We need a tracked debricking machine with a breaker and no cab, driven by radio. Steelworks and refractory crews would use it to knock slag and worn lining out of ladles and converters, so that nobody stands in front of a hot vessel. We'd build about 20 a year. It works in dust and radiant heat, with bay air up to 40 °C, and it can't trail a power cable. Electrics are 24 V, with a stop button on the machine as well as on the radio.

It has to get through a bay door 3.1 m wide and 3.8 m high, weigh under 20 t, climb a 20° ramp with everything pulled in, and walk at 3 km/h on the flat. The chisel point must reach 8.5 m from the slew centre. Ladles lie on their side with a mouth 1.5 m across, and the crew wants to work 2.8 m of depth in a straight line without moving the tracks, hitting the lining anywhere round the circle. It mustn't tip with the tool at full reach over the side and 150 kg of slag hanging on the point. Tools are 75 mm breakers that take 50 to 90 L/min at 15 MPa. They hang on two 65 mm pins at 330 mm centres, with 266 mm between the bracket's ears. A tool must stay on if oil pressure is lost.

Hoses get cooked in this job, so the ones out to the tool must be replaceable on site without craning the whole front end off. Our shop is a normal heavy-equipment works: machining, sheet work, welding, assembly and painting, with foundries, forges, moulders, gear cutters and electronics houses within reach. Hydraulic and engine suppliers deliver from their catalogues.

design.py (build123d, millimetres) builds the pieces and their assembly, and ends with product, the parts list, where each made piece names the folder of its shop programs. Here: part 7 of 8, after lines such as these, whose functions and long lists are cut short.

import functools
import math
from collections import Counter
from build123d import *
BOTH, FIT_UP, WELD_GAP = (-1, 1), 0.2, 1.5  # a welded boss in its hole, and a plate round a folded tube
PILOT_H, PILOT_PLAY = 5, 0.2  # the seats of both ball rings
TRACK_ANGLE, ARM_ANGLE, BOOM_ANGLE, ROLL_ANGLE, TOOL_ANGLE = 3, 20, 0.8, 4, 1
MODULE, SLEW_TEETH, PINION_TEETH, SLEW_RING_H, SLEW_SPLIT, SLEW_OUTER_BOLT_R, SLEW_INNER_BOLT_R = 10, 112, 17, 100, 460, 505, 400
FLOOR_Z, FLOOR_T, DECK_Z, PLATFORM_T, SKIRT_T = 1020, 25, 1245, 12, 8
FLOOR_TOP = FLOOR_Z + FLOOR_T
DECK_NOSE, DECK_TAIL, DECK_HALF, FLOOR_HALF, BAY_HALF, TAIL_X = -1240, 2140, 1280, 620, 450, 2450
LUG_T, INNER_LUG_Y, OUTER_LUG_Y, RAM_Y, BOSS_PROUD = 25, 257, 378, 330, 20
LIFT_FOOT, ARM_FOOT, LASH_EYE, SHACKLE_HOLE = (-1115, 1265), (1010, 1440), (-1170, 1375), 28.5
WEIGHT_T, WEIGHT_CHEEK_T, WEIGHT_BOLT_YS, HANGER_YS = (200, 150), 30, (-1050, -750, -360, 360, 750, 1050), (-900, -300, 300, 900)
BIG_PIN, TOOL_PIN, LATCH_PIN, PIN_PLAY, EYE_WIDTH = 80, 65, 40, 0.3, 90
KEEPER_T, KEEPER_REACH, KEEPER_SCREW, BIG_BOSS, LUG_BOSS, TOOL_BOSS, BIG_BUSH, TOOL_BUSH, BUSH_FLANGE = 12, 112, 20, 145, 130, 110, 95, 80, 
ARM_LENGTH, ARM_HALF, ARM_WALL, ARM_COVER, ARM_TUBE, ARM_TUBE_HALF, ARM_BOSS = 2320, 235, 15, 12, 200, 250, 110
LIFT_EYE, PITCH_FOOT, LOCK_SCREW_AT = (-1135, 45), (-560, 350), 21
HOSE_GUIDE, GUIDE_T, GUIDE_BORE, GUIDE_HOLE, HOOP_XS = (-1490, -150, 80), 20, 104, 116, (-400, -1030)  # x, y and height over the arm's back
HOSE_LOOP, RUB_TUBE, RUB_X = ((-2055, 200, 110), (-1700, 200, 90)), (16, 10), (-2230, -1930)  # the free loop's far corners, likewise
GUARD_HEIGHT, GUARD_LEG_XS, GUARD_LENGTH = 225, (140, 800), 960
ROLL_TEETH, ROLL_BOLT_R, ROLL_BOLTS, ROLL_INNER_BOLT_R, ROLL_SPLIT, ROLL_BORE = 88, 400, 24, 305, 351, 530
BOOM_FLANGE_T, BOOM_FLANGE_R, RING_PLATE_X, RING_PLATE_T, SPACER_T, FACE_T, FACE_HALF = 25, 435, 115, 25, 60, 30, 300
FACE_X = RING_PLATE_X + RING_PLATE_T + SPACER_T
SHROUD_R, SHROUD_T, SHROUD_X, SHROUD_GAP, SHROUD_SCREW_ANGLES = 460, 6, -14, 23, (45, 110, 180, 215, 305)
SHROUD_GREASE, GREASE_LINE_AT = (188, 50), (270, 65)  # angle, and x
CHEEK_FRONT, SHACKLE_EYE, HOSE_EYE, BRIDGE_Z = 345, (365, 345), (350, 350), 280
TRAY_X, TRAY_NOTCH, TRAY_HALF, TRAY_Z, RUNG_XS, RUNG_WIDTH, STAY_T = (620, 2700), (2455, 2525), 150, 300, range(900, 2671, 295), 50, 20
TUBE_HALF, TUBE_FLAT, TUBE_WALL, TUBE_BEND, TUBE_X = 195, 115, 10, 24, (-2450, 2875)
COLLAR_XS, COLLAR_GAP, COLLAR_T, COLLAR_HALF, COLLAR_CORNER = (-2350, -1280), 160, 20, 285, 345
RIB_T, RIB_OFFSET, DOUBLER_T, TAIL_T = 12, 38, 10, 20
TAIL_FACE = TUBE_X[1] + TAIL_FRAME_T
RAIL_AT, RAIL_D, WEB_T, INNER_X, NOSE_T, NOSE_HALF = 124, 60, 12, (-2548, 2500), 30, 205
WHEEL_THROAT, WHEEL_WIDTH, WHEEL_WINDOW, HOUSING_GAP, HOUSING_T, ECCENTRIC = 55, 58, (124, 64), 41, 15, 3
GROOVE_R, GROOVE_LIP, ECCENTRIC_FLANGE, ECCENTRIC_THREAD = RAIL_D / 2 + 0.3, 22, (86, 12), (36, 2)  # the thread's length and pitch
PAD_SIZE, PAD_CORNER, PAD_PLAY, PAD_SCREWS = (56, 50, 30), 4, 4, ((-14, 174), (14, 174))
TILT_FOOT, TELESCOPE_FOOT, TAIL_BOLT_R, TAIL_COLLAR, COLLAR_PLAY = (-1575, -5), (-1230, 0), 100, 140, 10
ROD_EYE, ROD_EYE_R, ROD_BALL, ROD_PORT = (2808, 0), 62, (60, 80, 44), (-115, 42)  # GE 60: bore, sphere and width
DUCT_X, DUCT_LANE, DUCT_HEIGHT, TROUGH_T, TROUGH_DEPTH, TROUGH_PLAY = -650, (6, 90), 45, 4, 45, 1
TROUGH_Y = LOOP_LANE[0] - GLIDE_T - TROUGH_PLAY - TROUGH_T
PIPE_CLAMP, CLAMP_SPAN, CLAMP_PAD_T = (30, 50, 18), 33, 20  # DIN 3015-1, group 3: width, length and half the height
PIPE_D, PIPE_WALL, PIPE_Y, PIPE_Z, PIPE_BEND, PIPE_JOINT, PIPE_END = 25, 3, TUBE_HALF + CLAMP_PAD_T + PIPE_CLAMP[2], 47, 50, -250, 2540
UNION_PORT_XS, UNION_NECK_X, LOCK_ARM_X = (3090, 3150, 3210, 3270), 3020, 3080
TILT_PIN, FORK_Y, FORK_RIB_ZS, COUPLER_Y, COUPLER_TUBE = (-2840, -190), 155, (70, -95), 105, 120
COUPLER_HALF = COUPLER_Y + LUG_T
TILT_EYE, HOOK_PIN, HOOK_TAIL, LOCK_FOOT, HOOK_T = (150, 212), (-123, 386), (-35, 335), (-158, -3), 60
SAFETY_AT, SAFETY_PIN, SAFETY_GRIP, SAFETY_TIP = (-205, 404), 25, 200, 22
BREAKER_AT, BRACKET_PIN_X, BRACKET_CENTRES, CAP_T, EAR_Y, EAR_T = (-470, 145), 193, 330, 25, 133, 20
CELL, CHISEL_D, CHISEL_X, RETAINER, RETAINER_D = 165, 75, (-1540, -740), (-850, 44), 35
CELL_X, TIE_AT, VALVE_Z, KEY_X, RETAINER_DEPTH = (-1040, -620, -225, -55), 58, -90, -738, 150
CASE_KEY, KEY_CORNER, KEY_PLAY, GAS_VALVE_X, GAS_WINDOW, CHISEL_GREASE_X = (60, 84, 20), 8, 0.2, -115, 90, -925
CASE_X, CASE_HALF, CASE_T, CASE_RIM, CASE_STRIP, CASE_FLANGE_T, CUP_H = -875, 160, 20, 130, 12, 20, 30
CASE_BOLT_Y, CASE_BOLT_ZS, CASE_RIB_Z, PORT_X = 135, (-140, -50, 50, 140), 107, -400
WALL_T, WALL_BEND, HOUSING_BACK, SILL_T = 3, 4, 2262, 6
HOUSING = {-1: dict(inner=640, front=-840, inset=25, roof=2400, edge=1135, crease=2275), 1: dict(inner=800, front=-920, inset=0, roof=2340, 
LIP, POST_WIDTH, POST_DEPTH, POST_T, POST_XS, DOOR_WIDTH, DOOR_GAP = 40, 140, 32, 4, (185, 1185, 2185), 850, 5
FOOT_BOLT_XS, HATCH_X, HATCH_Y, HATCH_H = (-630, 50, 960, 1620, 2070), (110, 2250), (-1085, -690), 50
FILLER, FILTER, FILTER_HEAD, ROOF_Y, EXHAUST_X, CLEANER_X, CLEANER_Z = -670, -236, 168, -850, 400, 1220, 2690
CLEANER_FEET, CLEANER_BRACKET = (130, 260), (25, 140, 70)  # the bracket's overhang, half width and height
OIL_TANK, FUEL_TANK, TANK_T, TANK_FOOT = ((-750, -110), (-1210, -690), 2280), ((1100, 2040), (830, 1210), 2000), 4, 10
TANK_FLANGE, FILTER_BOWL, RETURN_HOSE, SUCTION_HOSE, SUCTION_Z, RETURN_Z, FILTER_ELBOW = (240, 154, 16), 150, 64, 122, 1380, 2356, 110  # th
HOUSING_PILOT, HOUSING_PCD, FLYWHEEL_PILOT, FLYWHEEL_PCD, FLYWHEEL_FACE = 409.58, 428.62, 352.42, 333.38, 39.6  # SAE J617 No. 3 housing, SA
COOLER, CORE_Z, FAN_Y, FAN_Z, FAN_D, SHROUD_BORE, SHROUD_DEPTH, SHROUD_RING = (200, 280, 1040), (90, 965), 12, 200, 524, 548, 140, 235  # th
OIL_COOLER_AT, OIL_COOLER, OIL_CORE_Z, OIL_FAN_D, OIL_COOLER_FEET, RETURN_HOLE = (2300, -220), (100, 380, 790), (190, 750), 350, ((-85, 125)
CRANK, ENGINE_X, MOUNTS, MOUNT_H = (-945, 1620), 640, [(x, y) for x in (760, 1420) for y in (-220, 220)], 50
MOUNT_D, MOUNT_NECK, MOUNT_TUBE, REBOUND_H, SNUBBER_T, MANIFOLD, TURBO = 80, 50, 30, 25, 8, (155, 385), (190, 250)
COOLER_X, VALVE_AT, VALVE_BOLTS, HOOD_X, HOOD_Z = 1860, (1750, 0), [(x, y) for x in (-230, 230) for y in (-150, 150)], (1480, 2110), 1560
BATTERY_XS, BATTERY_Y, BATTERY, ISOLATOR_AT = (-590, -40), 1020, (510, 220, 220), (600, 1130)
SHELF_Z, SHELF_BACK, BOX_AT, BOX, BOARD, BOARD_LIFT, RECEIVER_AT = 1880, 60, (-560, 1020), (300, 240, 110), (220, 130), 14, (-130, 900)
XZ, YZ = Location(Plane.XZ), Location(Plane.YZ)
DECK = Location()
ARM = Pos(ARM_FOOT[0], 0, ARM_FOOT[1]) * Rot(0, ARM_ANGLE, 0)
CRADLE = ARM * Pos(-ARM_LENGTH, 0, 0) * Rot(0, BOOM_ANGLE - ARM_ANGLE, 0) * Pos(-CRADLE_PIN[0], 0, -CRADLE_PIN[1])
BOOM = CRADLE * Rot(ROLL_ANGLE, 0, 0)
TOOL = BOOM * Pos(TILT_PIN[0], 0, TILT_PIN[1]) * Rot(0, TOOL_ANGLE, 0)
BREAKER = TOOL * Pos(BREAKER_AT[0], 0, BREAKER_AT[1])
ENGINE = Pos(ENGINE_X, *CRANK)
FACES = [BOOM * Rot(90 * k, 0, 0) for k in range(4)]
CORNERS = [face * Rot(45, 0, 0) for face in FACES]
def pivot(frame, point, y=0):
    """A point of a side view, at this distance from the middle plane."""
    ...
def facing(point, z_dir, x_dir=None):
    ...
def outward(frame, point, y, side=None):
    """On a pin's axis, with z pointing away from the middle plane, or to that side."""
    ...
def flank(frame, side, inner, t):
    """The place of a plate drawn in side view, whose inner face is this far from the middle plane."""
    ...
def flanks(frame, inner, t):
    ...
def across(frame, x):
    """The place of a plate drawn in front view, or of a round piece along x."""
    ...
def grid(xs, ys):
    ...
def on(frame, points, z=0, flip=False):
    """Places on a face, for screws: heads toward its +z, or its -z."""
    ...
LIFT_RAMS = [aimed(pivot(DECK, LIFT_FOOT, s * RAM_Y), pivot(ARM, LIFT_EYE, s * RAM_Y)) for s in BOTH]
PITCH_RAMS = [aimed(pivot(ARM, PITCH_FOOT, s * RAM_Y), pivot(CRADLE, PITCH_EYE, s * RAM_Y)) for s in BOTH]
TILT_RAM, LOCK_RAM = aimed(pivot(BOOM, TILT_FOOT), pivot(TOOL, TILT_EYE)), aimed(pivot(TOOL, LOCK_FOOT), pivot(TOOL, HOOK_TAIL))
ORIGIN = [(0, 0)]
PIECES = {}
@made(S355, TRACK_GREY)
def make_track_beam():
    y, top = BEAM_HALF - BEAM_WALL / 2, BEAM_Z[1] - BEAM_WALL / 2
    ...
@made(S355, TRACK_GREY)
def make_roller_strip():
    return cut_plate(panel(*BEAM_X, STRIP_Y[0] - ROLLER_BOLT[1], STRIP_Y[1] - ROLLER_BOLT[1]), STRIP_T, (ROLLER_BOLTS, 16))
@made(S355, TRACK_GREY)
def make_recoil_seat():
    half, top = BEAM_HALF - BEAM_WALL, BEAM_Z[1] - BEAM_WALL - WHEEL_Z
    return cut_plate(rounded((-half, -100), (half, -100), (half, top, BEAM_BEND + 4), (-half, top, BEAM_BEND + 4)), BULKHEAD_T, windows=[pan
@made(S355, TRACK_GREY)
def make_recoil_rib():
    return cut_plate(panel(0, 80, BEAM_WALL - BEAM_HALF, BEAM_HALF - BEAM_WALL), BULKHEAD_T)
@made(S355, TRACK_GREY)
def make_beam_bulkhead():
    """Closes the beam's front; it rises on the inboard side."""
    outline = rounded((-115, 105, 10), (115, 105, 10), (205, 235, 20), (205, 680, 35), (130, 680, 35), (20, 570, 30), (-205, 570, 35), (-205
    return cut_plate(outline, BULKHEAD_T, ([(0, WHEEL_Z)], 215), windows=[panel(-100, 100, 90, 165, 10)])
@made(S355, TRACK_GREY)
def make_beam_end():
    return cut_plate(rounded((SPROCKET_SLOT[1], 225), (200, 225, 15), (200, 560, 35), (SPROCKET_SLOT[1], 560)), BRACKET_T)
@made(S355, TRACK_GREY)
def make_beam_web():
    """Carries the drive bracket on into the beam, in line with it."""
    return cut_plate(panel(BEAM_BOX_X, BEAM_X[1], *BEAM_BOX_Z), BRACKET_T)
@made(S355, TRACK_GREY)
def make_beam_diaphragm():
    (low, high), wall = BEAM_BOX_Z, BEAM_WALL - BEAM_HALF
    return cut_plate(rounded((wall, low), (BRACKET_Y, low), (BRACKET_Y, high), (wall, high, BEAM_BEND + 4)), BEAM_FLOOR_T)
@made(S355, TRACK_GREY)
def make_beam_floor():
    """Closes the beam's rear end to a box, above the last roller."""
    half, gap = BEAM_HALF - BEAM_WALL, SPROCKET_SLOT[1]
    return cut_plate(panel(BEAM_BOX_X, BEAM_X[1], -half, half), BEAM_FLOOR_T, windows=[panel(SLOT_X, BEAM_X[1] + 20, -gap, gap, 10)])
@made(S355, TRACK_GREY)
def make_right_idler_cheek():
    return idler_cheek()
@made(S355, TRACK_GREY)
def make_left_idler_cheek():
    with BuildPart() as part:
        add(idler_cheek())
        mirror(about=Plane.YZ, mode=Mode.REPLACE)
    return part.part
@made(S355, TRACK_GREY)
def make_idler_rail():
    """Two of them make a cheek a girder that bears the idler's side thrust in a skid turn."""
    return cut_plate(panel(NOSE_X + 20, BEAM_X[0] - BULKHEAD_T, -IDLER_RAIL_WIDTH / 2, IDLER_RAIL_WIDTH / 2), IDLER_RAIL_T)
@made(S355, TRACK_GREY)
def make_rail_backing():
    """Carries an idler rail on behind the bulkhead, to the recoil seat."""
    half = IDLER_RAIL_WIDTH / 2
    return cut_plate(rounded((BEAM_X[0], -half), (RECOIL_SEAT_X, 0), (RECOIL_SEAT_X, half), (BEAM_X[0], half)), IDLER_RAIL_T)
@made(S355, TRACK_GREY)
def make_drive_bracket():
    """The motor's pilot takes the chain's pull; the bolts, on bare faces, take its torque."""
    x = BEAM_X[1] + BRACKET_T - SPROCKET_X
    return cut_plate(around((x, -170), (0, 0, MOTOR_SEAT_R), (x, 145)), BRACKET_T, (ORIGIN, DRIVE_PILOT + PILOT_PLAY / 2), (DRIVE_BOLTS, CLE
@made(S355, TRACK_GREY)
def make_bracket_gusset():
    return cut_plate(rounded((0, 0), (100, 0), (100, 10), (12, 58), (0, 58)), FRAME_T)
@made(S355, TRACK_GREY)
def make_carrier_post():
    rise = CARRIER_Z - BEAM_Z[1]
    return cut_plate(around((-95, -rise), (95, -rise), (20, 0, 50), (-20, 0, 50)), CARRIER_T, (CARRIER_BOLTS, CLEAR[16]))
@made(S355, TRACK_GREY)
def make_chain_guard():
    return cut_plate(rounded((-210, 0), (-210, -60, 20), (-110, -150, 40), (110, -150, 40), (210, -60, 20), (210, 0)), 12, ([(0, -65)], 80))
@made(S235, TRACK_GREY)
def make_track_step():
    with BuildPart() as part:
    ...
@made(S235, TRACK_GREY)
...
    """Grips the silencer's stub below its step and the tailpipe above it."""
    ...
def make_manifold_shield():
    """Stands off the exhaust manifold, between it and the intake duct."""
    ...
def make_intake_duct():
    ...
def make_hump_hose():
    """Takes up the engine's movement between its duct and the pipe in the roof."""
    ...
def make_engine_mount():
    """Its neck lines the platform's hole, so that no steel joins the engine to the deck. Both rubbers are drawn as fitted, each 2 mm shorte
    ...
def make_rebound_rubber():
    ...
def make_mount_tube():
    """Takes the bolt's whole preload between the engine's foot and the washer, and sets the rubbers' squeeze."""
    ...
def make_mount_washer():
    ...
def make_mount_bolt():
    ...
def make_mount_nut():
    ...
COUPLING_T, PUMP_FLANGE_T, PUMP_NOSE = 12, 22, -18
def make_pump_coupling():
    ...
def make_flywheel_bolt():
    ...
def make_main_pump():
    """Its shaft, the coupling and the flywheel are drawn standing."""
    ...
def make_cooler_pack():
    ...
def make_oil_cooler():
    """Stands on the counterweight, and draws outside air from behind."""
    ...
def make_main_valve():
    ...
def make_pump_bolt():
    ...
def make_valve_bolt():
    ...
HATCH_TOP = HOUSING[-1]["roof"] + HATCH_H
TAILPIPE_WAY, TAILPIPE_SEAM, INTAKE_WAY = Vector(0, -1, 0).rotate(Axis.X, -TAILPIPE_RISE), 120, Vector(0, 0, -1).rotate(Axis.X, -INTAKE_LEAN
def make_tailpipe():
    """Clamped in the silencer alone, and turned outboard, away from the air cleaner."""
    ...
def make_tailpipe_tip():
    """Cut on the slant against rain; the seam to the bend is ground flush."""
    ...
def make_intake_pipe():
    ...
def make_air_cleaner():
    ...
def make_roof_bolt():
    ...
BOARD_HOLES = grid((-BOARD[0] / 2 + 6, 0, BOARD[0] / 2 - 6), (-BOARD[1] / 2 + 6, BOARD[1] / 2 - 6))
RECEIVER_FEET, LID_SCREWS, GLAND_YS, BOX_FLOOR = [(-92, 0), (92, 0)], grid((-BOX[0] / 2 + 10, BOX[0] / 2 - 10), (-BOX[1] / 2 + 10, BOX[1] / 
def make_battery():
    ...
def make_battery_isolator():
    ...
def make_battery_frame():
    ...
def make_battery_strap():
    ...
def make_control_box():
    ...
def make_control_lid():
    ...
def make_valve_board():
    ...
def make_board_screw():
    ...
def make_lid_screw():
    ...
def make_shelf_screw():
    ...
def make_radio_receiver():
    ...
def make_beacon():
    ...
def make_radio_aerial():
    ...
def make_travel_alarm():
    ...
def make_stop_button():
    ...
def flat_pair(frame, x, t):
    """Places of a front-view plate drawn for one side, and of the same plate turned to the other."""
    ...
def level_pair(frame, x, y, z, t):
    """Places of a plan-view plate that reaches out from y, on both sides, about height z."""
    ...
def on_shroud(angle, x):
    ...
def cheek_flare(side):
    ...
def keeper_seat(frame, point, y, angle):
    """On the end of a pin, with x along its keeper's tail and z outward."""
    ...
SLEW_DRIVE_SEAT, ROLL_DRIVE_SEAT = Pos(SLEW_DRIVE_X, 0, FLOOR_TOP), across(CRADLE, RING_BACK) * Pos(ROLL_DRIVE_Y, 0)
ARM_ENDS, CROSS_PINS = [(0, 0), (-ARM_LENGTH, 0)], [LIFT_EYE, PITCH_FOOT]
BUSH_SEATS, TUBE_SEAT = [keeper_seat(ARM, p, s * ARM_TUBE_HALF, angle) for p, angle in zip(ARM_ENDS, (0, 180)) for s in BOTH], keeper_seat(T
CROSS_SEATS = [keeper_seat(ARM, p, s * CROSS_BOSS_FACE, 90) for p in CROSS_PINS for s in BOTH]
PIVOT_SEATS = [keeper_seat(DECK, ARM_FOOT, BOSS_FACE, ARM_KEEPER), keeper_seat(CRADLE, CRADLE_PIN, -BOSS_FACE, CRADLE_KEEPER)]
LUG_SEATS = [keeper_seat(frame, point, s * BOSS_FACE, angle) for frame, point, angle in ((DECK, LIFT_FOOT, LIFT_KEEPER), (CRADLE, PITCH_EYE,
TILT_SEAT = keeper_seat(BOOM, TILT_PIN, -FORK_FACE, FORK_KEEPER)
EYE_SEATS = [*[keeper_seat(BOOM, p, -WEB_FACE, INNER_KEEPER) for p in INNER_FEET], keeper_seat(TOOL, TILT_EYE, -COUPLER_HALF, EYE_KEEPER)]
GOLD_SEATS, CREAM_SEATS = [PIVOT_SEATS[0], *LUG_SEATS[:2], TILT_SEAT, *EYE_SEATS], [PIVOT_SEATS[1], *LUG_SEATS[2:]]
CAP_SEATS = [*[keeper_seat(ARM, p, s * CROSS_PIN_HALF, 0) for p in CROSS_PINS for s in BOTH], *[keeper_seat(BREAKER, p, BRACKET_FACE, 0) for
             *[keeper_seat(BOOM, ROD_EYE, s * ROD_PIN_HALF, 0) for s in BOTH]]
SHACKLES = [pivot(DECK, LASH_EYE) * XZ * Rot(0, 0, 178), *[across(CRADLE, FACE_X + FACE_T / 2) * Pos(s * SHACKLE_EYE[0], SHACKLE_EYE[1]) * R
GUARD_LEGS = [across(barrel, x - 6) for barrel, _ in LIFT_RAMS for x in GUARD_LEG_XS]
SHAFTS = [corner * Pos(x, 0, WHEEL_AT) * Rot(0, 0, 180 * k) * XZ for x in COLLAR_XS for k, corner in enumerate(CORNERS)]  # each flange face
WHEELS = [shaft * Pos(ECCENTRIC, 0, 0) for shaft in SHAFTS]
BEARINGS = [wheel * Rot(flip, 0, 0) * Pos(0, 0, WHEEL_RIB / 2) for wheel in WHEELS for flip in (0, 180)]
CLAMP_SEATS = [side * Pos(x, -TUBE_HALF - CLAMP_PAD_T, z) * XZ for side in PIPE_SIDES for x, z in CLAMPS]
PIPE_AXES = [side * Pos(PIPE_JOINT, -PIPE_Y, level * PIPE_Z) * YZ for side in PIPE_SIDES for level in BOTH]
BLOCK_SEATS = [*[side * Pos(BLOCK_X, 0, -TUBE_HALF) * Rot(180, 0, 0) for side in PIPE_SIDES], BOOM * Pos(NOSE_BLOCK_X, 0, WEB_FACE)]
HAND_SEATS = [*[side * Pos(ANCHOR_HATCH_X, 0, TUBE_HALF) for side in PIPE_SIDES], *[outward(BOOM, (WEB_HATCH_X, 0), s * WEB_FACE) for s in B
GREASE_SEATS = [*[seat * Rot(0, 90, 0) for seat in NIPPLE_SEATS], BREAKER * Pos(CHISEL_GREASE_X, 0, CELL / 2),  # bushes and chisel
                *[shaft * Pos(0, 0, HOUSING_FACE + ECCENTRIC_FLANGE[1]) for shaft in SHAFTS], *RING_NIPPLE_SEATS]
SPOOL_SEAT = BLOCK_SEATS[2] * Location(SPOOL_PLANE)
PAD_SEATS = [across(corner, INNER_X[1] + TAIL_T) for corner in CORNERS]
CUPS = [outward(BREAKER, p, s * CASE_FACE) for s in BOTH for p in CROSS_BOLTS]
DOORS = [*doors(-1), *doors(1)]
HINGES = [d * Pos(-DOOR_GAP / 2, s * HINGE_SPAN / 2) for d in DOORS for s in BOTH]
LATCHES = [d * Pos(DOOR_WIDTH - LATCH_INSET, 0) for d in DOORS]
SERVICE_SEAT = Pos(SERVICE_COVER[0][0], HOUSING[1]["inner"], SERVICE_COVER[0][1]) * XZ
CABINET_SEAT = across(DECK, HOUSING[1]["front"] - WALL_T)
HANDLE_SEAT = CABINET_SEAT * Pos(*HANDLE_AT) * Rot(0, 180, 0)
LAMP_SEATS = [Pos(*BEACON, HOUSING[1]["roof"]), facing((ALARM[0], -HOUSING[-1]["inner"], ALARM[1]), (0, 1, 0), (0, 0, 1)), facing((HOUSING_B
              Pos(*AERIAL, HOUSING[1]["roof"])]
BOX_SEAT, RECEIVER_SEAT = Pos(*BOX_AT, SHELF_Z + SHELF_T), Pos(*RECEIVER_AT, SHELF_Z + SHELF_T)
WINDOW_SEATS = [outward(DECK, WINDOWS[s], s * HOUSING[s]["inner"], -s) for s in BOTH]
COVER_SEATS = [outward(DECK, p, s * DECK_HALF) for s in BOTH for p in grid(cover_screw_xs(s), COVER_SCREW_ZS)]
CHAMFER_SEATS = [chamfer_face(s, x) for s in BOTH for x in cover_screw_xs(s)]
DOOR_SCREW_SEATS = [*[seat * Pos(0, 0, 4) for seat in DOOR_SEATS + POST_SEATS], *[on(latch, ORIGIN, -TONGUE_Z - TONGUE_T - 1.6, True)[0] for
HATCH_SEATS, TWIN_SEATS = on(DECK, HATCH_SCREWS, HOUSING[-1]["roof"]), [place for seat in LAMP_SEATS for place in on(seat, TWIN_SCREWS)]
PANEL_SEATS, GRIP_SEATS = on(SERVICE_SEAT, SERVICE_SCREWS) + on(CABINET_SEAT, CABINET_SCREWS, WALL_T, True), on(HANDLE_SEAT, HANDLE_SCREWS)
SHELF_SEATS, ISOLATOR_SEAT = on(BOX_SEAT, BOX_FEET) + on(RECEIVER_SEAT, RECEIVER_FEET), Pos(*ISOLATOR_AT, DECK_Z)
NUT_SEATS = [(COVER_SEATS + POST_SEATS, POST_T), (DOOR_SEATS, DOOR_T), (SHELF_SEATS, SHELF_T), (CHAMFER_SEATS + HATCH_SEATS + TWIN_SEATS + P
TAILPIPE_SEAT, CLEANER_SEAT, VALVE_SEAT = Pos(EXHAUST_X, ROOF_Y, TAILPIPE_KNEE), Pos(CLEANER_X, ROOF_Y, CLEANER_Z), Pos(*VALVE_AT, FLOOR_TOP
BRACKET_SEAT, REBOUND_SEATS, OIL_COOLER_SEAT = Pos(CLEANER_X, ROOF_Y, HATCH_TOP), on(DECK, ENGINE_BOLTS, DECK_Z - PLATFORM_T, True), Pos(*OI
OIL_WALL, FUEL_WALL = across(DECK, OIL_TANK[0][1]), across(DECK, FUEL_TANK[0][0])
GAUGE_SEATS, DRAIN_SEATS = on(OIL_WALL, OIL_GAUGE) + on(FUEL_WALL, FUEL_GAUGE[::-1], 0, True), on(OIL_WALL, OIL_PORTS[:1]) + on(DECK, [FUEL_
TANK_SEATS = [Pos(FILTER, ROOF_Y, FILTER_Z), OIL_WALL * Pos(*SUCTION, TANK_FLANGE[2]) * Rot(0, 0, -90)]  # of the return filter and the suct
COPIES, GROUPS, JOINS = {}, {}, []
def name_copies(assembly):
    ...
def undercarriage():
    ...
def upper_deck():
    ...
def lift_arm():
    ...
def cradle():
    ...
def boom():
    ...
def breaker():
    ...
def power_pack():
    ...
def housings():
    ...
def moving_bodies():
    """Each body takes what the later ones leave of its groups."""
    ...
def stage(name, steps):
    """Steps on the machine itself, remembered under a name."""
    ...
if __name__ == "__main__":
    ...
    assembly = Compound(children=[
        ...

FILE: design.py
        *[place * make_shackle_bow() for place in SHACKLES],  # Shackle bow
        *[place * make_shackle_pin() for place in SHACKLES],  # Shackle pin
        Pos(HANGER_X, 0, FLOOR_TOP) * make_upper_weight(),  # Upper weight-1
        Pos(HANGER_X, 0, FLOOR_TOP) * make_lower_weight(),  # Lower weight-1
        *[place * make_weight_cheek() for place in flanks(DECK, WEIGHT_HALF, WEIGHT_CHEEK_T)],  # Weight cheek
        *[place * make_weight_bolt() for place in on(across(DECK, DECK_BACK), grid(WEIGHT_BOLT_YS, [WEIGHT_Z]), 0, True)],  # Weight bolt
        *[place * make_hanger_bolt() for place in on(DECK, grid([HANGER_X], HANGER_YS), FLOOR_TOP - WEIGHT_T[1], True)],  # Hanger bolt

        *[outward(DECK, p, s * DECK_HALF) * make_weight_cheek_screw() for s in BOTH for p in CHEEK_BOLTS],  # Weight cheek screw
        # Pins and their keepers
        *[seat * make_pivot_pin() for seat in PIVOT_SEATS],  # Pivot pin
        *[seat * make_lug_pin() for seat in LUG_SEATS],  # Lug pin
        *[seat * make_cross_pin() for seat in CAP_SEATS[:4:2]],  # Cross pin
        TILT_SEAT * make_tilt_pin(),  # Tilt pin-1
        *[seat * make_eye_pin() for seat in EYE_SEATS],  # Eye pin
        *[seat * make_keeper() for seat in GOLD_SEATS],  # Keeper
        *[seat * make_cradle_keeper() for seat in CREAM_SEATS],  # Cradle keeper
        *[seat * make_pin_cap() for seat in CAP_SEATS],  # Pin cap
        *[seat * make_pin_nipple() for seat in LUG_SEATS + CAP_SEATS[:4] + EYE_SEATS],  # Pin nipple
        *[eye * make_eye_bush() for ram in LIFT_RAMS + PITCH_RAMS for eye in ram],  # Eye bush
        *[eye * make_small_eye_bush() for eye in TILT_RAM],  # Small eye bush
        *[place * make_keeper_bolt() for seats, flag in ((GOLD_SEATS + CREAM_SEATS, [(KEEPER_REACH, 0)]), (CAP_SEATS, [])) for seat in seats for place in on(seat, KEEPER_HOLES + flag, KEEPER_T)],  # Keeper bolt
        # Lift arm
        ARM * Pos(0, 0, -ARM_TUBE / 2 - ARM_COVER) * make_arm_belly(),  # Arm belly-1
        *[place * make_arm_side() for place in flanks(ARM, ARM_HALF - ARM_WALL, ARM_WALL)],  # Arm side
        *[across(ARM, x) * make_arm_diaphragm() for x in (-1800, -850)],  # Arm diaphragm
        ARM * XZ * make_arm_back(),  # Arm back-1
        *[seat * Pos(0, 0, -ARM_BOSS) * make_arm_boss() for seat in BUSH_SEATS],  # Arm boss
        *[outward(ARM, p, ARM_BOSS - ARM_TUBE_HALF, 1) * make_arm_tube() for p in ARM_ENDS],  # Arm tube
        *[place * make_pitch_ear() for place in flanks(ARM, ARM_HALF - LUG_T, LUG_T)],  # Pitch ear
        *[seat * Pos(0, 0, -ARM_BOSS) * make_cross_boss() for seat in CROSS_SEATS],  # Cross boss
        *[seat * Pos((BIG_PIN - PIN_PLAY) / 2 + 40, 0, -LOCK_SCREW_AT) * Rot(0, 90, 0) * make_lock_screw() for seat in CROSS_SEATS],  # Lock screw
        *[outward(ARM, p, ARM_BOSS - CROSS_BOSS_FACE, 1) * make_cross_tube() for p in CROSS_PINS],  # Cross tube
        flank(ARM, 1, -FACE_T / 2, FACE_T) * make_transport_lug(),  # Transport lug-1
        *[on_back(x) * make_hose_hoop() for x in HOOP_XS],  # Hose hoop
        GUIDE_SEAT * make_hose_guide(),  # Hose guide-1
        GUIDE_SEAT * Pos(0, 0, GUIDE_T) * make_guide_bush(),  # Guide bush-1
        on_back(RUB_X[0]) * Pos(RUB_TUBE[0] - ARM_TUBE_HALF, RUB_TUBE[0] / 2) * make_rub_tube(),  # Rub tube-1
        *[seat * make_pivot_bush() for seat in BUSH_SEATS],  # Pivot bush
        *[seat * make_grease_nipple() for seat in GREASE_SEATS],  # Grease nipple
        *[barrel * make_lift_barrel() for barrel, _ in LIFT_RAMS],  # Lift barrel
        *[eye * make_lift_rod() for _, eye in LIFT_RAMS],  # Lift rod
        *[across(barrel, -10) * Pos(0, GUARD_HEIGHT) * make_ram_guard() for barrel, _ in LIFT_RAMS],  # Ram guard
        *[place * make_guard_leg() for place in GUARD_LEGS],  # Guard leg
        *[place * make_guard_bolt() for leg in GUARD_LEGS for place in on(leg, GUARD_BOLTS, 0, True)],  # Guard bolt
        *[barrel * make_pitch_barrel() for barrel, _ in PITCH_RAMS],  # Pitch barrel
        *[eye * make_pitch_rod() for _, eye in PITCH_RAMS],  # Pitch rod
        # Cradle
        across(CRADLE, FACE_X) * make_cradle_face(),  # Cradle face-1
        across(CRADLE, RING_BACK) * make_ring_spacer(),  # Ring spacer-1
        across(CRADLE, RING_PLATE_X - PILOT_H) * make_ring_plate(),  # Ring plate-1
        *[place * make_ring_gusset() for place in level_pair(CRADLE, 0, 0, -385, 15)],  # Ring gusset
        *[place * make_ear_gusset() for place in level_pair(CRADLE, 0, 0, BRIDGE_Z, 15)],  # Ear gusset
        *[place * make_inner_cheek() for place in flanks(CRADLE, INNER_LUG_Y, LUG_T)],  # Inner cheek
        *[place * make_outer_cheek() for place in flanks(CRADLE, OUTER_LUG_Y, LUG_T)],  # Outer cheek
        *[cheek_flare(s) * make_cheek_flare() for s in BOTH],  # Cheek flare
        CRADLE * Pos(0, 0, -320) * make_cradle_tie(),  # Cradle tie-1
        CRADLE * Pos(0, 0, BRIDGE_Z) * make_tray_bridge(),  # Tray bridge-1
        *[place * make_tray_rail() for place in flanks(CRADLE, TRAY_HALF, 8)],  # Tray rail
        *[place * make_tray_gusset() for place in flanks(CRADLE, TRAY_HALF + 8, 8)],  # Tray gusset
        *[CRADLE * Pos(x, 0, TRAY_Z) * make_tray_rung() for x in RUNG_XS],  # Tray rung
        flank(CRADLE, 1, STAY_Y, STAY_T) * make_union_stay(),  # Union stay-1
        *[CRADLE * facing(WRAP_LINE @ k, tuple(WRAP_LINE % k), tuple(Vector(0, -1, 0).cross(WRAP_LINE % k))) * make_wrap_clip() for k in CLIP_AT],  # Wrap clip
        CRADLE * make_hose_wrap(),  # Hose wrap-1
        across(BOOM, BOOM_FLANGE_T) * make_roll_gear_ring(),  # Roll gear ring-1
        across(CRADLE, BOOM_FLANGE_T) * make_roll_inner_ring(),  # Roll inner ring-1
        *[place * make_roll_ring_screw() for place in on(across(CRADLE, BOOM_FLANGE_T + 32), ROLL_INNER_BOLTS, 0, True)],  # Roll ring screw
        ROLL_DRIVE_SEAT * make_roll_drive(),  # Roll drive-1
        ROLL_DRIVE_SEAT * Rot(0, 0, -ROLL_ANGLE * ROLL_TEETH / PINION_TEETH) * make_roll_pinion(),  # Roll pinion-1
        *[place * make_roll_drive_screw() for place in on(ROLL_DRIVE_SEAT, ROLL_DRIVE_BOLTS, 28)],  # Roll drive screw
        across(CRADLE, SHROUD_X) * Rot(0, 0, SHROUD_GAP) * make_ring_shroud(),  # Ring shroud-1
        across(CRADLE, SHROUD_X) * make_pinion_hood(),  # Pinion hood-1
        across(CRADLE, SHROUD_X - SHROUD_T) * make_shroud_lip(),  # Shroud lip-1
        *[on_shroud(angle, SHROUD_SCREW_X) * make_shroud_bolt() for angle in SHROUD_SCREW_ANGLES],  # Shroud bolt
        on_shroud(*GREASE_LINE_AT) * make_line_stud(),  # Line stud-1
        # Outer boom
        *[side * make_boom_shell() for side in PIPE_SIDES],  # Boom shell
        *[side * make_hose_duct() for side in PIPE_SIDES],  # Hose duct
        *[flank(side * Pos(0, 0, TUBE_HALF - TUBE_WALL), -1, TROUGH_Y, TROUGH_T) * make_carrier_guide() for side in PIPE_SIDES],  # Carrier guide
        *[flank(side * Pos(0, 0, TUBE_WALL - TUBE_HALF), -1, TROUGH_Y, TROUGH_T) * make_anchor_guide() for side in PIPE_SIDES],  # Anchor guide
        *[side * make_hose_carrier() for side in PIPE_SIDES],  # Hose carrier
        *[side * make_carrier_glide() for side in PIPE_SIDES],  # Carrier glide
        *[seat * make_hand_cover() for seat in HAND_SEATS],  # Hand cover
        *[place * make_hand_cover_bolt() for seat in HAND_SEATS for place in on(seat, BULKHEAD_SCREWS, HATCH_T)],  # Hand cover bolt
        *[place * make_anchor_screw() for side in PIPE_SIDES for place in on(side, ANCHOR_SCREWS, -TUBE_HALF, True)],  # Anchor screw
        across(BOOM, 0) * make_boom_flange(),  # Boom flange-1
        *[place * make_flange_screw() for place in on(across(BOOM, 0), ROLL_BOLT_RING, 0, True)],  # Flange screw
        *[across(BOOM, x + dx) * make_collar_plate() for x in COLLAR_XS for dx in (-COLLAR_REACH, COLLAR_GAP / 2)],  # Collar plate
        *[shaft * Pos(0, 0, HOUSING_GAP) * make_flange_side_housing() for shaft in SHAFTS],  # Flange side housing
        *[shaft * Pos(0, 0, -HOUSING_FACE) * make_nut_side_housing() for shaft in SHAFTS],  # Nut side housing
        *[place * make_front_rib() for corner in CORNERS for place in flanks(corner, RIB_OFFSET, RIB_T)],  # Front rib
        *[place * make_root_rib() for corner in CORNERS for place in flanks(corner, RIB_OFFSET, RIB_T)],  # Root rib
        *[face * Pos(sum(COLLAR_XS) / 2, 0, TUBE_HALF) * make_boom_doubler() for face in FACES],  # Boom doubler
        across(BOOM, TUBE_X[1]) * make_tail_frame(),  # Tail frame-1
        across(BOOM, TAIL_FACE) * make_boom_tail(),  # Boom tail-1
        *[place * make_tail_bolt() for place in on(across(BOOM, TAIL_X_BACK), TAIL_COVER_BOLTS)],  # Tail bolt
        *[place * make_tail_grommet() for place in on(across(BOOM, TAIL_X_BACK), TAIL_HOSES)],  # Tail grommet
        *[wheel * make_boom_roller() for wheel in WHEELS],  # Boom roller
        *[place * make_bearing_outer_ring() for place in BEARINGS],  # Bearing outer ring
        *[place * make_bearing_inner_ring() for place in BEARINGS],  # Bearing inner ring
        *[wheel * make_cone_spacer() for wheel in WHEELS],  # Cone spacer
        *[place * make_nilos_ring() for place in BEARINGS],  # Nilos ring
        *[wheel * Pos(0, 0, -HOUSING_GAP) * make_bearing_spacer() for wheel in WHEELS],  # Bearing spacer
        *[shaft * Pos(0, 0, HOUSING_FACE) * make_eccentric_shaft() for shaft in SHAFTS],  # Eccentric shaft
        *[place * make_eccentric_screw() for shaft in SHAFTS for place in on(shaft, ECCENTRIC_BOLTS, HOUSING_FACE + ECCENTRIC_FLANGE[1])],  # Eccentric screw
        *[shaft * Rot(180, 0, 0) * Pos(0, 0, HOUSING_FACE) * make_eccentric_nut() for shaft in SHAFTS],  # Eccentric nut
        *[side * make_upper_pipe() for side in PIPE_SIDES],  # Upper pipe
        *[side * make_lower_pipe() for side in PIPE_SIDES],  # Lower pipe
        *[axis * make_long_pipe() for axis in PIPE_AXES],  # Long pipe
        *[axis * Pos(0, 0, z) * Rot(0, 0, 30) * make_pipe_coupling() for z in (0, PIPE_END - PIPE_JOINT) for axis in PIPE_AXES],  # Pipe coupling
        *[seat * Pos(0, 0, -CLAMP_PAD_T) * make_clamp_pad() for seat in CLAMP_SEATS],  # Clamp pad
        *[seat * Pos(0, 0, k * 2 * PIPE_CLAMP[2]) * Rot(180 * k, 0, 0) * make_clamp_half() for k in (0, 1) for seat in CLAMP_SEATS],  # Clamp half
        *[place * make_clamp_screw() for seat in CLAMP_SEATS for place in on(seat, CLAMP_SCREWS, 2 * PIPE_CLAMP[2] - CLAMP_COUNTERBORE)],  # Clamp screw
        *[seat * make_bulkhead_block() for seat in BLOCK_SEATS[:2]],  # Bulkhead block
        *[place * make_stud_coupling() for seat in BLOCK_SEATS[:2] for place in on(across(seat, 35), STUD_PORTS)],  # Stud coupling
        BLOCK_SEATS[2] * make_nose_block(),  # Nose block-1
        SPOOL_SEAT * make_diverter_spool(),  # Diverter spool-1
        *[place * make_block_bolt() for seat, points in zip(BLOCK_SEATS, (BULKHEAD_SCREWS, BULKHEAD_SCREWS, BLOCK_SCREWS)) for place in on(seat, points, 12)],  # Block bolt
        across(BOOM, TAIL_X_BACK) * make_tail_union_spindle(),  # Tail union spindle-1
        across(CRADLE, TAIL_X_BACK) * make_tail_union_housing(),  # Tail union housing-1
        *[across(CRADLE, x) * Rot(0, flip, 0) * make_union_elbow() for flip, xs in ((0, UNION_PORT_XS), (180, UNION_PORT_XS[2:])) for x in xs],  # Union elbow
        *[place * make_tail_screw() for place in on(across(BOOM, TAIL_X_BACK), TAIL_BOLTS, 22)],  # Tail screw
        outward(CRADLE, (LOCK_ARM_X, 125), STAY_Y + STAY_T) * make_stay_bolt(),  # Stay bolt-1
        # Inner boom
        *[across(BOOM, INNER_X[0]) * Pos(*p) * make_boom_rail() for p in RAILS],  # Boom rail
        *[place * make_side_web() for place in flanks(BOOM, WEB_FACE - WEB_T, WEB_T)],  # Side web
        BOOM * Pos(0, 0, WEB_FACE - WEB_T) * make_top_web(),  # Top web-1
        BOOM * Pos(0, 0, -WEB_FACE) * make_bottom_web(),  # Bottom web-1
        *[outward(frame, p, s * (COUPLER_HALF - INNER_BOSS)) * make_eye_boss() for frame, p in ((BOOM, TILT_FOOT), (BOOM, TELESCOPE_FOOT), (TOOL, TILT_EYE)) for s in BOTH],  # Eye boss
        across(BOOM, INNER_X[1]) * make_inner_tail(),  # Inner tail-1
        *[seat * make_pad_stop() for seat in PAD_SEATS],  # Pad stop
        *[seat * make_tail_pad() for seat in PAD_SEATS],  # Tail pad
        *[place * make_pad_screw() for seat in PAD_SEATS for place in on(seat, PAD_SCREWS, PAD_SIZE[2])],  # Pad screw
        *[side * make_carrier_shoe() for side in PIPE_SIDES],  # Carrier shoe
        *[place * make_shoe_screw() for side in PIPE_SIDES for place in on(side, SHOE_SCREWS, WEB_FACE + SHOE_SEAT)],  # Shoe screw
        across(BOOM, FORK_ROOT) * make_nose_flange(),  # Nose flange-1
        *[place * make_fork_plate() for place in flanks(BOOM, FORK_Y, LUG_T)],  # Fork plate
        *[place * make_fork_rib() for z in FORK_RIB_ZS for place in level_pair(BOOM, FORK_ROOT, FORK_Y + LUG_T, z, 20)],  # Fork rib
        *[BOOM * Pos(0, 0, z) * make_fork_tie() for z in (-175, 160)],  # Fork tie
        *[outward(BOOM, TILT_PIN, s * (COUPLER_HALF + BUSH_FLANGE + 1)) * make_fork_boss() for s in BOTH],  # Fork boss
        pivot(BOOM, TELESCOPE_FOOT) * make_telescope_barrel(),  # Telescope barrel-1
        pivot(BOOM, ROD_EYE) * make_telescope_rod(),  # Telescope rod-1
        pivot(BOOM, ROD_EYE) * XZ * make_rod_ball(),  # Rod ball-1
        across(BOOM, ROD_FOOT_X) * make_rod_foot(),  # Rod foot-1
        *[place * make_rod_lug() for place in flanks(pivot(BOOM, ROD_EYE), ROD_LUG_Y, LUG_T)],  # Rod lug
        CAP_SEATS[-1] * make_rod_pin(),  # Rod pin-1
        TILT_RAM[0] * make_tilt_barrel(),  # Tilt barrel-1
        TILT_RAM[1] * make_tilt_rod(),  # Tilt rod-1
        # Quick coupler
        flank(TOOL, -1, COUPLER_Y, LUG_T) * make_coupler_side(),  # Coupler side-1
        flank(TOOL, 1, COUPLER_Y, LUG_T) * make_far_coupler_side(),  # Far coupler side-1
        TUBE_SEAT * Pos(0, 0, -2 * COUPLER_HALF) * make_coupler_tube(),  # Coupler tube-1
        across(TOOL, -245) * make_coupler_tie(),  # Coupler tie-1
        *[outward(TOOL, p, s * (HOOK_T / 2 + 1)) * make_latch_boss() for p in (HOOK_PIN, LOCK_FOOT) for s in BOTH],  # Latch boss
        *[outward(TOOL, SAFETY_AT, s * (HOOK_T / 2 + 1)) * make_safety_boss() for s in BOTH],  # Safety boss
        outward(TOOL, SAFETY_AT, COUPLER_HALF) * make_safety_pin(),  # Safety pin-1
        *[outward(TOOL, (0, 0), s * COUPLER_HALF) * make_tilt_bush() for s in BOTH],  # Tilt bush
        flank(TOOL, 1, -HOOK_T / 2, HOOK_T) * make_coupler_hook(),  # Coupler hook-1
        *[keeper_seat(TOOL, p, COUPLER_HALF, 90) * make_latch_pin() for p in (HOOK_PIN, LOCK_FOOT)],  # Latch pin
        *[pivot(TOOL, p, -COUPLER_HALF - LINCH_AT) * Rot(0, 0, -90) * make_linch_pin() for p in (HOOK_PIN, LOCK_FOOT)],  # Linch pin
        *[keeper_seat(TOOL, p, COUPLER_HALF, 90) * Pos(-LATCH_SCREW, 0, 7) * make_latch_pin_bolt() for p in (HOOK_PIN, LOCK_FOOT)],  # Latch pin bolt
        LOCK_RAM[0] * make_lock_barrel(),  # Lock barrel-1
        LOCK_RAM[1] * make_lock_rod(),  # Lock rod-1
        outward(TOOL, HOOK_TAIL, -48, 1) * make_clevis_pin(),  # Clevis pin-1
        # Breaker
        across(BREAKER, 0) * make_bracket_plate(),  # Bracket plate-1
        *[place * make_bracket_ear() for place in flanks(BREAKER, EAR_Y, EAR_T)],  # Bracket ear
        *[place * make_long_bracket_rib() for place in level_pair(BREAKER, CAP_T, EAR_Y + EAR_T, 0, 12)],  # Long bracket rib

        *[place * make_short_bracket_rib() for s in BOTH for place in level_pair(BREAKER, CAP_T, EAR_Y + EAR_T, s * CASE_RIB_Z, 12)],  # Short bracket rib
        *[outward(BREAKER, p, s * EAR_Y) * make_bracket_boss() for p in BRACKET_PINS for s in BOTH],  # Bracket boss
        *[keeper_seat(BREAKER, p, -BRACKET_FACE, 0) * make_bracket_pin() for p in BRACKET_PINS],  # Bracket pin
        flank(BREAKER, -1, CELL / 2, CASE_T) * make_case_side(),  # Case side-1
        flank(BREAKER, 1, CELL / 2, CASE_T) * make_far_case_side(),  # Far case side-1
        *[place * make_case_top() for place in level_pair(BREAKER, 0, 0, CASE_HALF + CASE_STRIP / 2, CASE_STRIP)],  # Case top
        *[place * make_case_bottom() for place in level_pair(BREAKER, 0, 0, -CASE_HALF - CASE_STRIP / 2, CASE_STRIP)],  # Case bottom
        *[place * make_case_front() for place in flat_pair(BREAKER, CASE_X - CASE_STRIP, CASE_STRIP)],  # Case front
        *[place * make_case_flange() for place in flat_pair(BREAKER, -CASE_FLANGE_T, CASE_FLANGE_T)],  # Case flange
        *[place * make_long_case_rib() for place in level_pair(BREAKER, -CASE_FLANGE_T, CASE_FACE, 0, 14)],  # Long case rib
        *[level_pair(BREAKER, -CASE_FLANGE_T, CASE_FACE, z * CASE_RIB_Z, 14)[s > 0] * make_short_case_rib() for s, z in grid(BOTH, BOTH)],  # Short case rib
        *[cup * make_bolt_cup() for cup in CUPS],  # Bolt cup
        *[place * make_case_key() for place in flanks(BREAKER, (CELL - CASE_KEY[2]) / 2, CASE_KEY[2])],  # Case key
        *[place * make_port_guard() for place in level_pair(BREAKER, 0, 0, -CASE_HALF - CASE_STRIP - 42, 0)],  # Port guard
        *[cup * Pos(0, 0, CUP_H) * make_cross_bolt() for cup in CUPS[:6]],  # Cross bolt
        *[cup * Pos(0, 0, CUP_H) * make_cross_nut() for cup in CUPS[6:]],  # Cross nut
        *[place * make_case_bolt() for place in on(across(BREAKER, -CASE_FLANGE_T), CASE_BOLTS, 0, True)],  # Case bolt
        BREAKER * make_front_head(),  # Front head-1
        BREAKER * make_cylinder_block(),  # Cylinder block-1
        BREAKER * make_back_head(),  # Back head-1
        across(BREAKER, CHISEL_X[1]) * make_breaker_piston(),  # Breaker piston-1
        *[place * make_tie_bolt() for place in on(across(BREAKER, CELL_X[3]), TIES)],  # Tie bolt
        across(BREAKER, TOOL_BUSH_X[0]) * make_tool_bush(),  # Tool bush-1
        across(BREAKER, THRUST_BUSH_X[0]) * make_thrust_bush(),  # Thrust bush-1
        across(BREAKER, CELL_X[2] - SEAL_CARRIER[1]) * make_seal_carrier(),  # Seal carrier-1
        across(BREAKER, CELL_X[2] - 95) * Pos(0, VALVE_Z) * make_breaker_valve(),  # Breaker valve-1
        across(BREAKER, CHISEL_X[1]) * Rot(0, 0, 90) * make_chisel(),  # Chisel-1
        *[place * make_retaining_pin() for place in on(BREAKER, RETAINERS, CELL / 2 - RETAINER_DEPTH)],  # Retaining pin
        BREAKER * Pos(RETAINER[0], 0, CELL / 2) * make_retainer_cover(),  # Retainer cover-1
        BREAKER * Pos(RETAINER[0], 0, CELL / 2 + KEEPER_T) * make_retainer_bolt(),  # Retainer bolt-1
        # Power pack
        make_oil_tank_shell(),  # Oil tank shell-1
        across(DECK, OIL_TANK[0][0]) * make_oil_tank_front(),  # Oil tank front-1
        *[Pos(0, y, 0) * XZ * make_oil_tank_side() for y in (OIL_TANK[1][0] + 2 * TANK_T, OIL_TANK[1][1] - TANK_T)],  # Oil tank side
        Pos(0, 0, OIL_TANK[2]) * make_oil_tank_lid(),  # Oil tank lid-1
        *[Pos(0, y, DECK_Z) * make_oil_tank_foot() for _, y in OIL_BOLTS[:2]],  # Oil tank foot
        Pos(*OIL_NECK, OIL_TANK[2] + LID_T) * make_oil_neck(),  # Oil neck-1
        *[seat * Pos(0, 0, -TANK_FLANGE[2]) * make_tank_flange() for seat in TANK_SEATS],  # Tank flange
        *[place * make_oil_spigot() for place in on(OIL_WALL, OIL_PORTS + OIL_GAUGE + [OIL_SENDER])],  # Oil spigot
        *[seat * Pos(0, 0, SPIGOT_LENGTH) * make_drain_plug() for seat in DRAIN_SEATS],  # Drain plug
        GAUGE_SEATS[0] * Pos(0, 0, SPIGOT_LENGTH) * make_oil_gauge(),  # Oil gauge-1
        GAUGE_SEATS[2] * Pos(0, 0, SPIGOT_LENGTH) * make_fuel_gauge(),  # Fuel gauge-1
        *[seat * Pos(0, 0, SPIGOT_LENGTH + GAUGE_H) * make_gauge_screw() for seat in GAUGE_SEATS],  # Gauge screw
        OIL_WALL * Pos(*OIL_SENDER, SPIGOT_LENGTH) * make_oil_sender(),  # Oil sender-1
        Pos(*OIL_NECK, NECK_TOP) * make_filler_cap(),  # Filler cap-1
        TANK_SEATS[0] * make_return_filter(),  # Return filter-1
        TANK_SEATS[1] * make_suction_strainer(),  # Suction strainer-1
        *[place * make_flange_bolt() for seat in TANK_SEATS for place in on(seat, FLANGE_BOLTS, 16)],  # Flange bolt
        make_fuel_tank_shell(),  # Fuel tank shell-1
        *[Pos(0, y, 0) * XZ * make_fuel_tank_side() for y in (FUEL_TANK[1][0] + 2 * TANK_T, FUEL_TANK[1][1] - TANK_T)],  # Fuel tank side
        Pos(0, 0, FUEL_TANK[2]) * make_fuel_tank_lid(),  # Fuel tank lid-1
        *[Pos(0, y, DECK_Z) * make_fuel_tank_foot() for _, y in FUEL_BOLTS[:2]],  # Fuel tank foot
        Pos(*FUEL_NECK, FUEL_TANK[2] + LID_T) * make_fuel_neck(),  # Fuel neck-1
        *[place * make_fuel_spigot() for place in on(FUEL_WALL, FUEL_PORTS + FUEL_GAUGE, 0, True) + DRAIN_SEATS[1:]],  # Fuel spigot
        Pos(*FUEL_NECK, FUEL_TANK[2] + 56) * make_fuel_cap(),  # Fuel cap-1
        *[place * make_tank_bolt() for place in on(DECK, OIL_BOLTS + FUEL_BOLTS + COOLER_BOLTS + OIL_COOLER_BOLTS, TANK_Z)],  # Tank bolt
        *[place * make_engine_mount() for place in on(DECK, ENGINE_BOLTS, DECK_Z)],  # Engine mount
        ENGINE * make_engine(),  # Engine-1
        across(ENGINE, 1000) * Pos(FAN_Y, FAN_Z) * make_engine_fan(),  # Engine fan-1
        across(ENGINE, COOLER_X - ENGINE_X - SHROUD_RING - 12) * Pos(FAN_Y, FAN_Z) * make_fan_guard(),  # Fan guard-1
        ENGINE * make_silencer(),  # Silencer-1
        Pos(EXHAUST_X, ROOF_Y, STUB_Z) * make_exhaust_clamp(),  # Exhaust clamp-1
        ENGINE * make_intake_duct(),  # Intake duct-1
        ENGINE * make_manifold_shield(),  # Manifold shield-1
        Pos(*INTAKE, BELLOWS_Z) * make_hump_hose(),  # Hump hose-1
        *[place * make_mount_bolt() for place in on(DECK, ENGINE_BOLTS, DECK_Z + MOUNT_H + 20)],  # Mount bolt
        *[place * make_rebound_rubber() for place in REBOUND_SEATS],  # Rebound rubber
        *[place * make_mount_tube() for place in on(DECK, ENGINE_BOLTS, DECK_Z + MOUNT_H, True)],  # Mount tube
        *[place * Pos(0, 0, REBOUND_H) * make_mount_washer() for place in REBOUND_SEATS],  # Mount washer
        *[place * Pos(0, 0, REBOUND_H + SNUBBER_T) * make_mount_nut() for place in REBOUND_SEATS],  # Mount nut
        across(ENGINE, 0) * make_pump_coupling(),  # Pump coupling-1
        *[place * make_flywheel_bolt() for place in on(across(ENGINE, FLYWHEEL_FACE - COUPLING_T), FLYWHEEL_BOLTS, 0, True)],  # Flywheel bolt
        ENGINE * make_main_pump(),  # Main pump-1
        *[place * make_pump_bolt() for place in on(across(ENGINE, -PUMP_FLANGE_T), PUMP_BOLTS, 0, True)],  # Pump bolt
        Pos(COOLER_X, COOLER_Y, DECK_Z) * make_cooler_pack(),  # Cooler pack-1
        OIL_COOLER_SEAT * make_oil_cooler(),  # Oil cooler-1
        VALVE_SEAT * make_main_valve(),  # Main valve-1
        *[place * make_valve_bolt() for place in on(VALVE_SEAT, VALVE_BOLTS, 20)],  # Valve bolt
        Pos(0, 0, DECK_Z) * make_valve_hood(),  # Valve hood-1
        Pos(0, BATTERY_Y, DECK_Z) * make_battery_frame(),  # Battery frame-1
        *[Pos(x, BATTERY_Y, DECK_Z) * make_battery() for x in BATTERY_XS],  # Battery
        *[Pos(x, BATTERY_Y, DECK_Z) * make_battery_strap() for x in BATTERY_XS],  # Battery strap
        ISOLATOR_SEAT * make_battery_isolator(),  # Battery isolator-1
        # Housings
        make_near_shell(),  # Near shell-1
        across(DECK, HOUSING[-1]["front"] + HOUSING[-1]["inset"]) * make_near_front_wall(),  # Near front wall-1
        across(DECK, HOUSING_BACK - 2 * WALL_T) * make_near_rear_wall(),  # Near rear wall-1
        make_inner_duct(),  # Inner duct-1
        make_outer_duct(),  # Outer duct-1
        make_duct_seal(),  # Duct seal-1
        outward(DECK, RETURN_HOLE, -HOUSING[-1]["inner"], 1) * make_return_grommet(),  # Return grommet-1
        Pos(0, 0, DECK_Z) * make_near_sill(),  # Near sill-1
        Pos(front_post_x(-1), -DECK_HALF, POST_FOOT) * make_near_front_post(),  # Near front post-1
        Pos(POST_XS[0], -DECK_HALF, POST_FOOT) * make_near_hinge_post(),  # Near hinge post-1
        Pos(POST_XS[1], -DECK_HALF, POST_FOOT) * make_near_latch_post(),  # Near latch post-1
        Pos(POST_XS[2], -DECK_HALF, POST_FOOT) * make_near_rear_post(),  # Near rear post-1
        Pos(0, 0, post_top(-1)) * make_near_header(),  # Near header-1
        make_near_cover(),  # Near cover-1
        *[place * make_near_door() for place in DOORS[:2]],  # Near door
        make_far_shell(),  # Far shell-1
        across(DECK, HOUSING[1]["front"]) * make_far_front_wall(),  # Far front wall-1
        across(DECK, HOUSING_BACK - 2 * WALL_T) * make_far_rear_wall(),  # Far rear wall-1
        Pos(0, 0, DECK_Z) * make_far_sill(),  # Far sill-1
        Pos(front_post_x(1), DECK_HALF, POST_FOOT) * make_far_front_post(),  # Far front post-1
        Pos(POST_XS[0], DECK_HALF, POST_FOOT) * make_far_hinge_post(),  # Far hinge post-1
        Pos(POST_XS[1], DECK_HALF, POST_FOOT) * make_far_latch_post(),  # Far latch post-1
        Pos(POST_XS[2], DECK_HALF, POST_FOOT) * make_far_rear_post(),  # Far rear post-1
        Pos(0, 0, post_top(1)) * make_far_header(),  # Far header-1
        make_far_cover(),  # Far cover-1
        *[place * make_far_door() for place in DOORS[2:]],  # Far door
        *[outward(DECK, (POST_XS[1], door_middle(s) + DOOR_STOP_Z), s * (DECK_HALF - POST_DEPTH), -s) * make_door_stop() for s in BOTH],  # Door stop
        *[seat * make_wide_grommet() for seat in WINDOW_SEATS],  # Wide grommet
        outward(DECK, ARM_FOOT, HOUSING[1]["inner"], -1) * make_wall_plug(),  # Wall plug-1
        *[seat * Pos(0, 0, -t) * Rot(180, 0, 0) * make_clinch_nut() for seats, t in NUT_SEATS for seat in seats],  # Clinch nut
        *[seat * Pos(0, 0, WALL_T) * make_cover_bolt() for seat in COVER_SEATS],  # Cover bolt
        *[place * make_post_leaf() for place in HINGES],  # Post leaf
        *[place * make_door_leaf() for place in HINGES],  # Door leaf
        *[place * make_door_screw() for place in DOOR_SCREW_SEATS],  # Door screw
        *[place * make_door_latch() for place in LATCHES],  # Door latch
        *[place * make_latch_spindle() for place in LATCHES],  # Latch spindle
        *[place * Pos(0, 0, -TONGUE_Z - TONGUE_T) * make_latch_tongue() for place in LATCHES],  # Latch tongue
        *[on(latch, ORIGIN, -TONGUE_Z - TONGUE_T, True)[0] * make_tongue_washer() for latch in LATCHES],  # Tongue washer
        *[place * make_latch_screw() for latch in LATCHES for place in on(latch, LATCH_SCREWS, -DOOR_T, True)],  # Latch screw
        *[Pos(x, y, DECK_Z + (WALL_T if abs(y) < HOUSING[s]["inner"] else SILL_T)) * make_foot_bolt() for s in BOTH for x, y in foot_bolts(s)],  # Foot bolt
        Pos(0, 0, HOUSING[-1]["roof"]) * make_roof_hatch(),  # Roof hatch-1
        *[across(DECK, x) * Pos(0, HOUSING[-1]["roof"]) * make_hatch_end() for x in (HATCH_X[0], HATCH_X[1] - HATCH_T)],  # Hatch end
        Pos(660, -1000, HATCH_TOP) * XZ * make_hatch_eye(),  # Hatch eye-1
        TAILPIPE_SEAT * make_tailpipe(),  # Tailpipe-1
        TAILPIPE_SEAT * facing(TAILPIPE_WAY * TAILPIPE_SEAM, tuple(TAILPIPE_WAY), tuple(TAILPIPE_WAY.rotate(Axis.X, -90))) * make_tailpipe_tip(),  # Tailpipe tip-1
        BRACKET_SEAT * make_cleaner_bracket(),  # Cleaner bracket-1
        Pos(*INTAKE, HATCH_TOP) * make_hatch_grommet(),  # Hatch grommet-1
        CLEANER_SEAT * make_intake_pipe(),  # Intake pipe-1
        CLEANER_SEAT * make_air_cleaner(),  # Air cleaner-1
        *[place * make_roof_bolt() for place in on(BRACKET_SEAT, CLEANER_BOLTS, CLEANER_BRACKET[2] + 8)],  # Roof bolt
        *[place * make_roof_nut() for place in on(BRACKET_SEAT, CLEANER_BOLTS, CLEANER_BRACKET[2] - HATCH_T, True)],  # Roof nut
        SERVICE_SEAT * make_service_cover(),  # Service cover-1
        CABINET_SEAT * make_cabinet_cover(),  # Cabinet cover-1
        HANDLE_SEAT * make_cabinet_handle(),  # Cabinet handle-1
        *[seat * Pos(0, 0, t) * make_panel_screw() for seats, t in ((PANEL_SEATS, WALL_T), (GRIP_SEATS, 5), (CHAMFER_SEATS, WALL_T), (HATCH_SEATS, HATCH_T), (TWIN_SEATS, 5)) for seat in seats],  # Panel screw
        CABINET_SEAT * make_front_band(),  # Front band-1
        Pos(0, HOUSING[1]["inner"], 0) * XZ * make_side_band(),  # Side band-1
        Pos(0, 0, SHELF_Z) * make_cabinet_shelf(),  # Cabinet shelf-1
        # Electrics
        BOX_SEAT * make_control_box(),  # Control box-1
        BOX_SEAT * Pos(0, 0, BOARD_LIFT) * make_valve_board(),  # Valve board-1
        *[place * make_board_screw() for place in on(BOX_SEAT, BOARD_HOLES, BOARD_LIFT + 1.6)],  # Board screw
        BOX_SEAT * Pos(0, 0, BOX[2]) * make_control_lid(),  # Control lid-1
        *[place * make_lid_screw() for place in on(BOX_SEAT, LID_SCREWS, BOX[2] + 4)],  # Lid screw
        RECEIVER_SEAT * make_radio_receiver(),  # Radio receiver-1
        *[seat * Pos(0, 0, 5) * make_shelf_screw() for seat in SHELF_SEATS],  # Shelf screw
        LAMP_SEATS[0] * make_beacon(),  # Beacon-1
        LAMP_SEATS[1] * make_travel_alarm(),  # Travel alarm-1
        LAMP_SEATS[2] * make_stop_button(),  # Stop button-1
        LAMP_SEATS[3] * make_radio_aerial(),  # Radio aerial-1
    ])
    name_copies(assembly)
    order = [*undercarriage(), *stage("upper deck", upper_deck()), *lift_arm(), *stage("cradle", cradle()), *boom(), *breaker(), *stage("power pack", power_pack()), *stage("housings", housings())]

    product = {
        "name": "Crawler debricking machine with breaker",
        "yearly": 20,

        "pieces": PIECES,
        "bodies": moving_bodies(),
        "joins": JOINS,
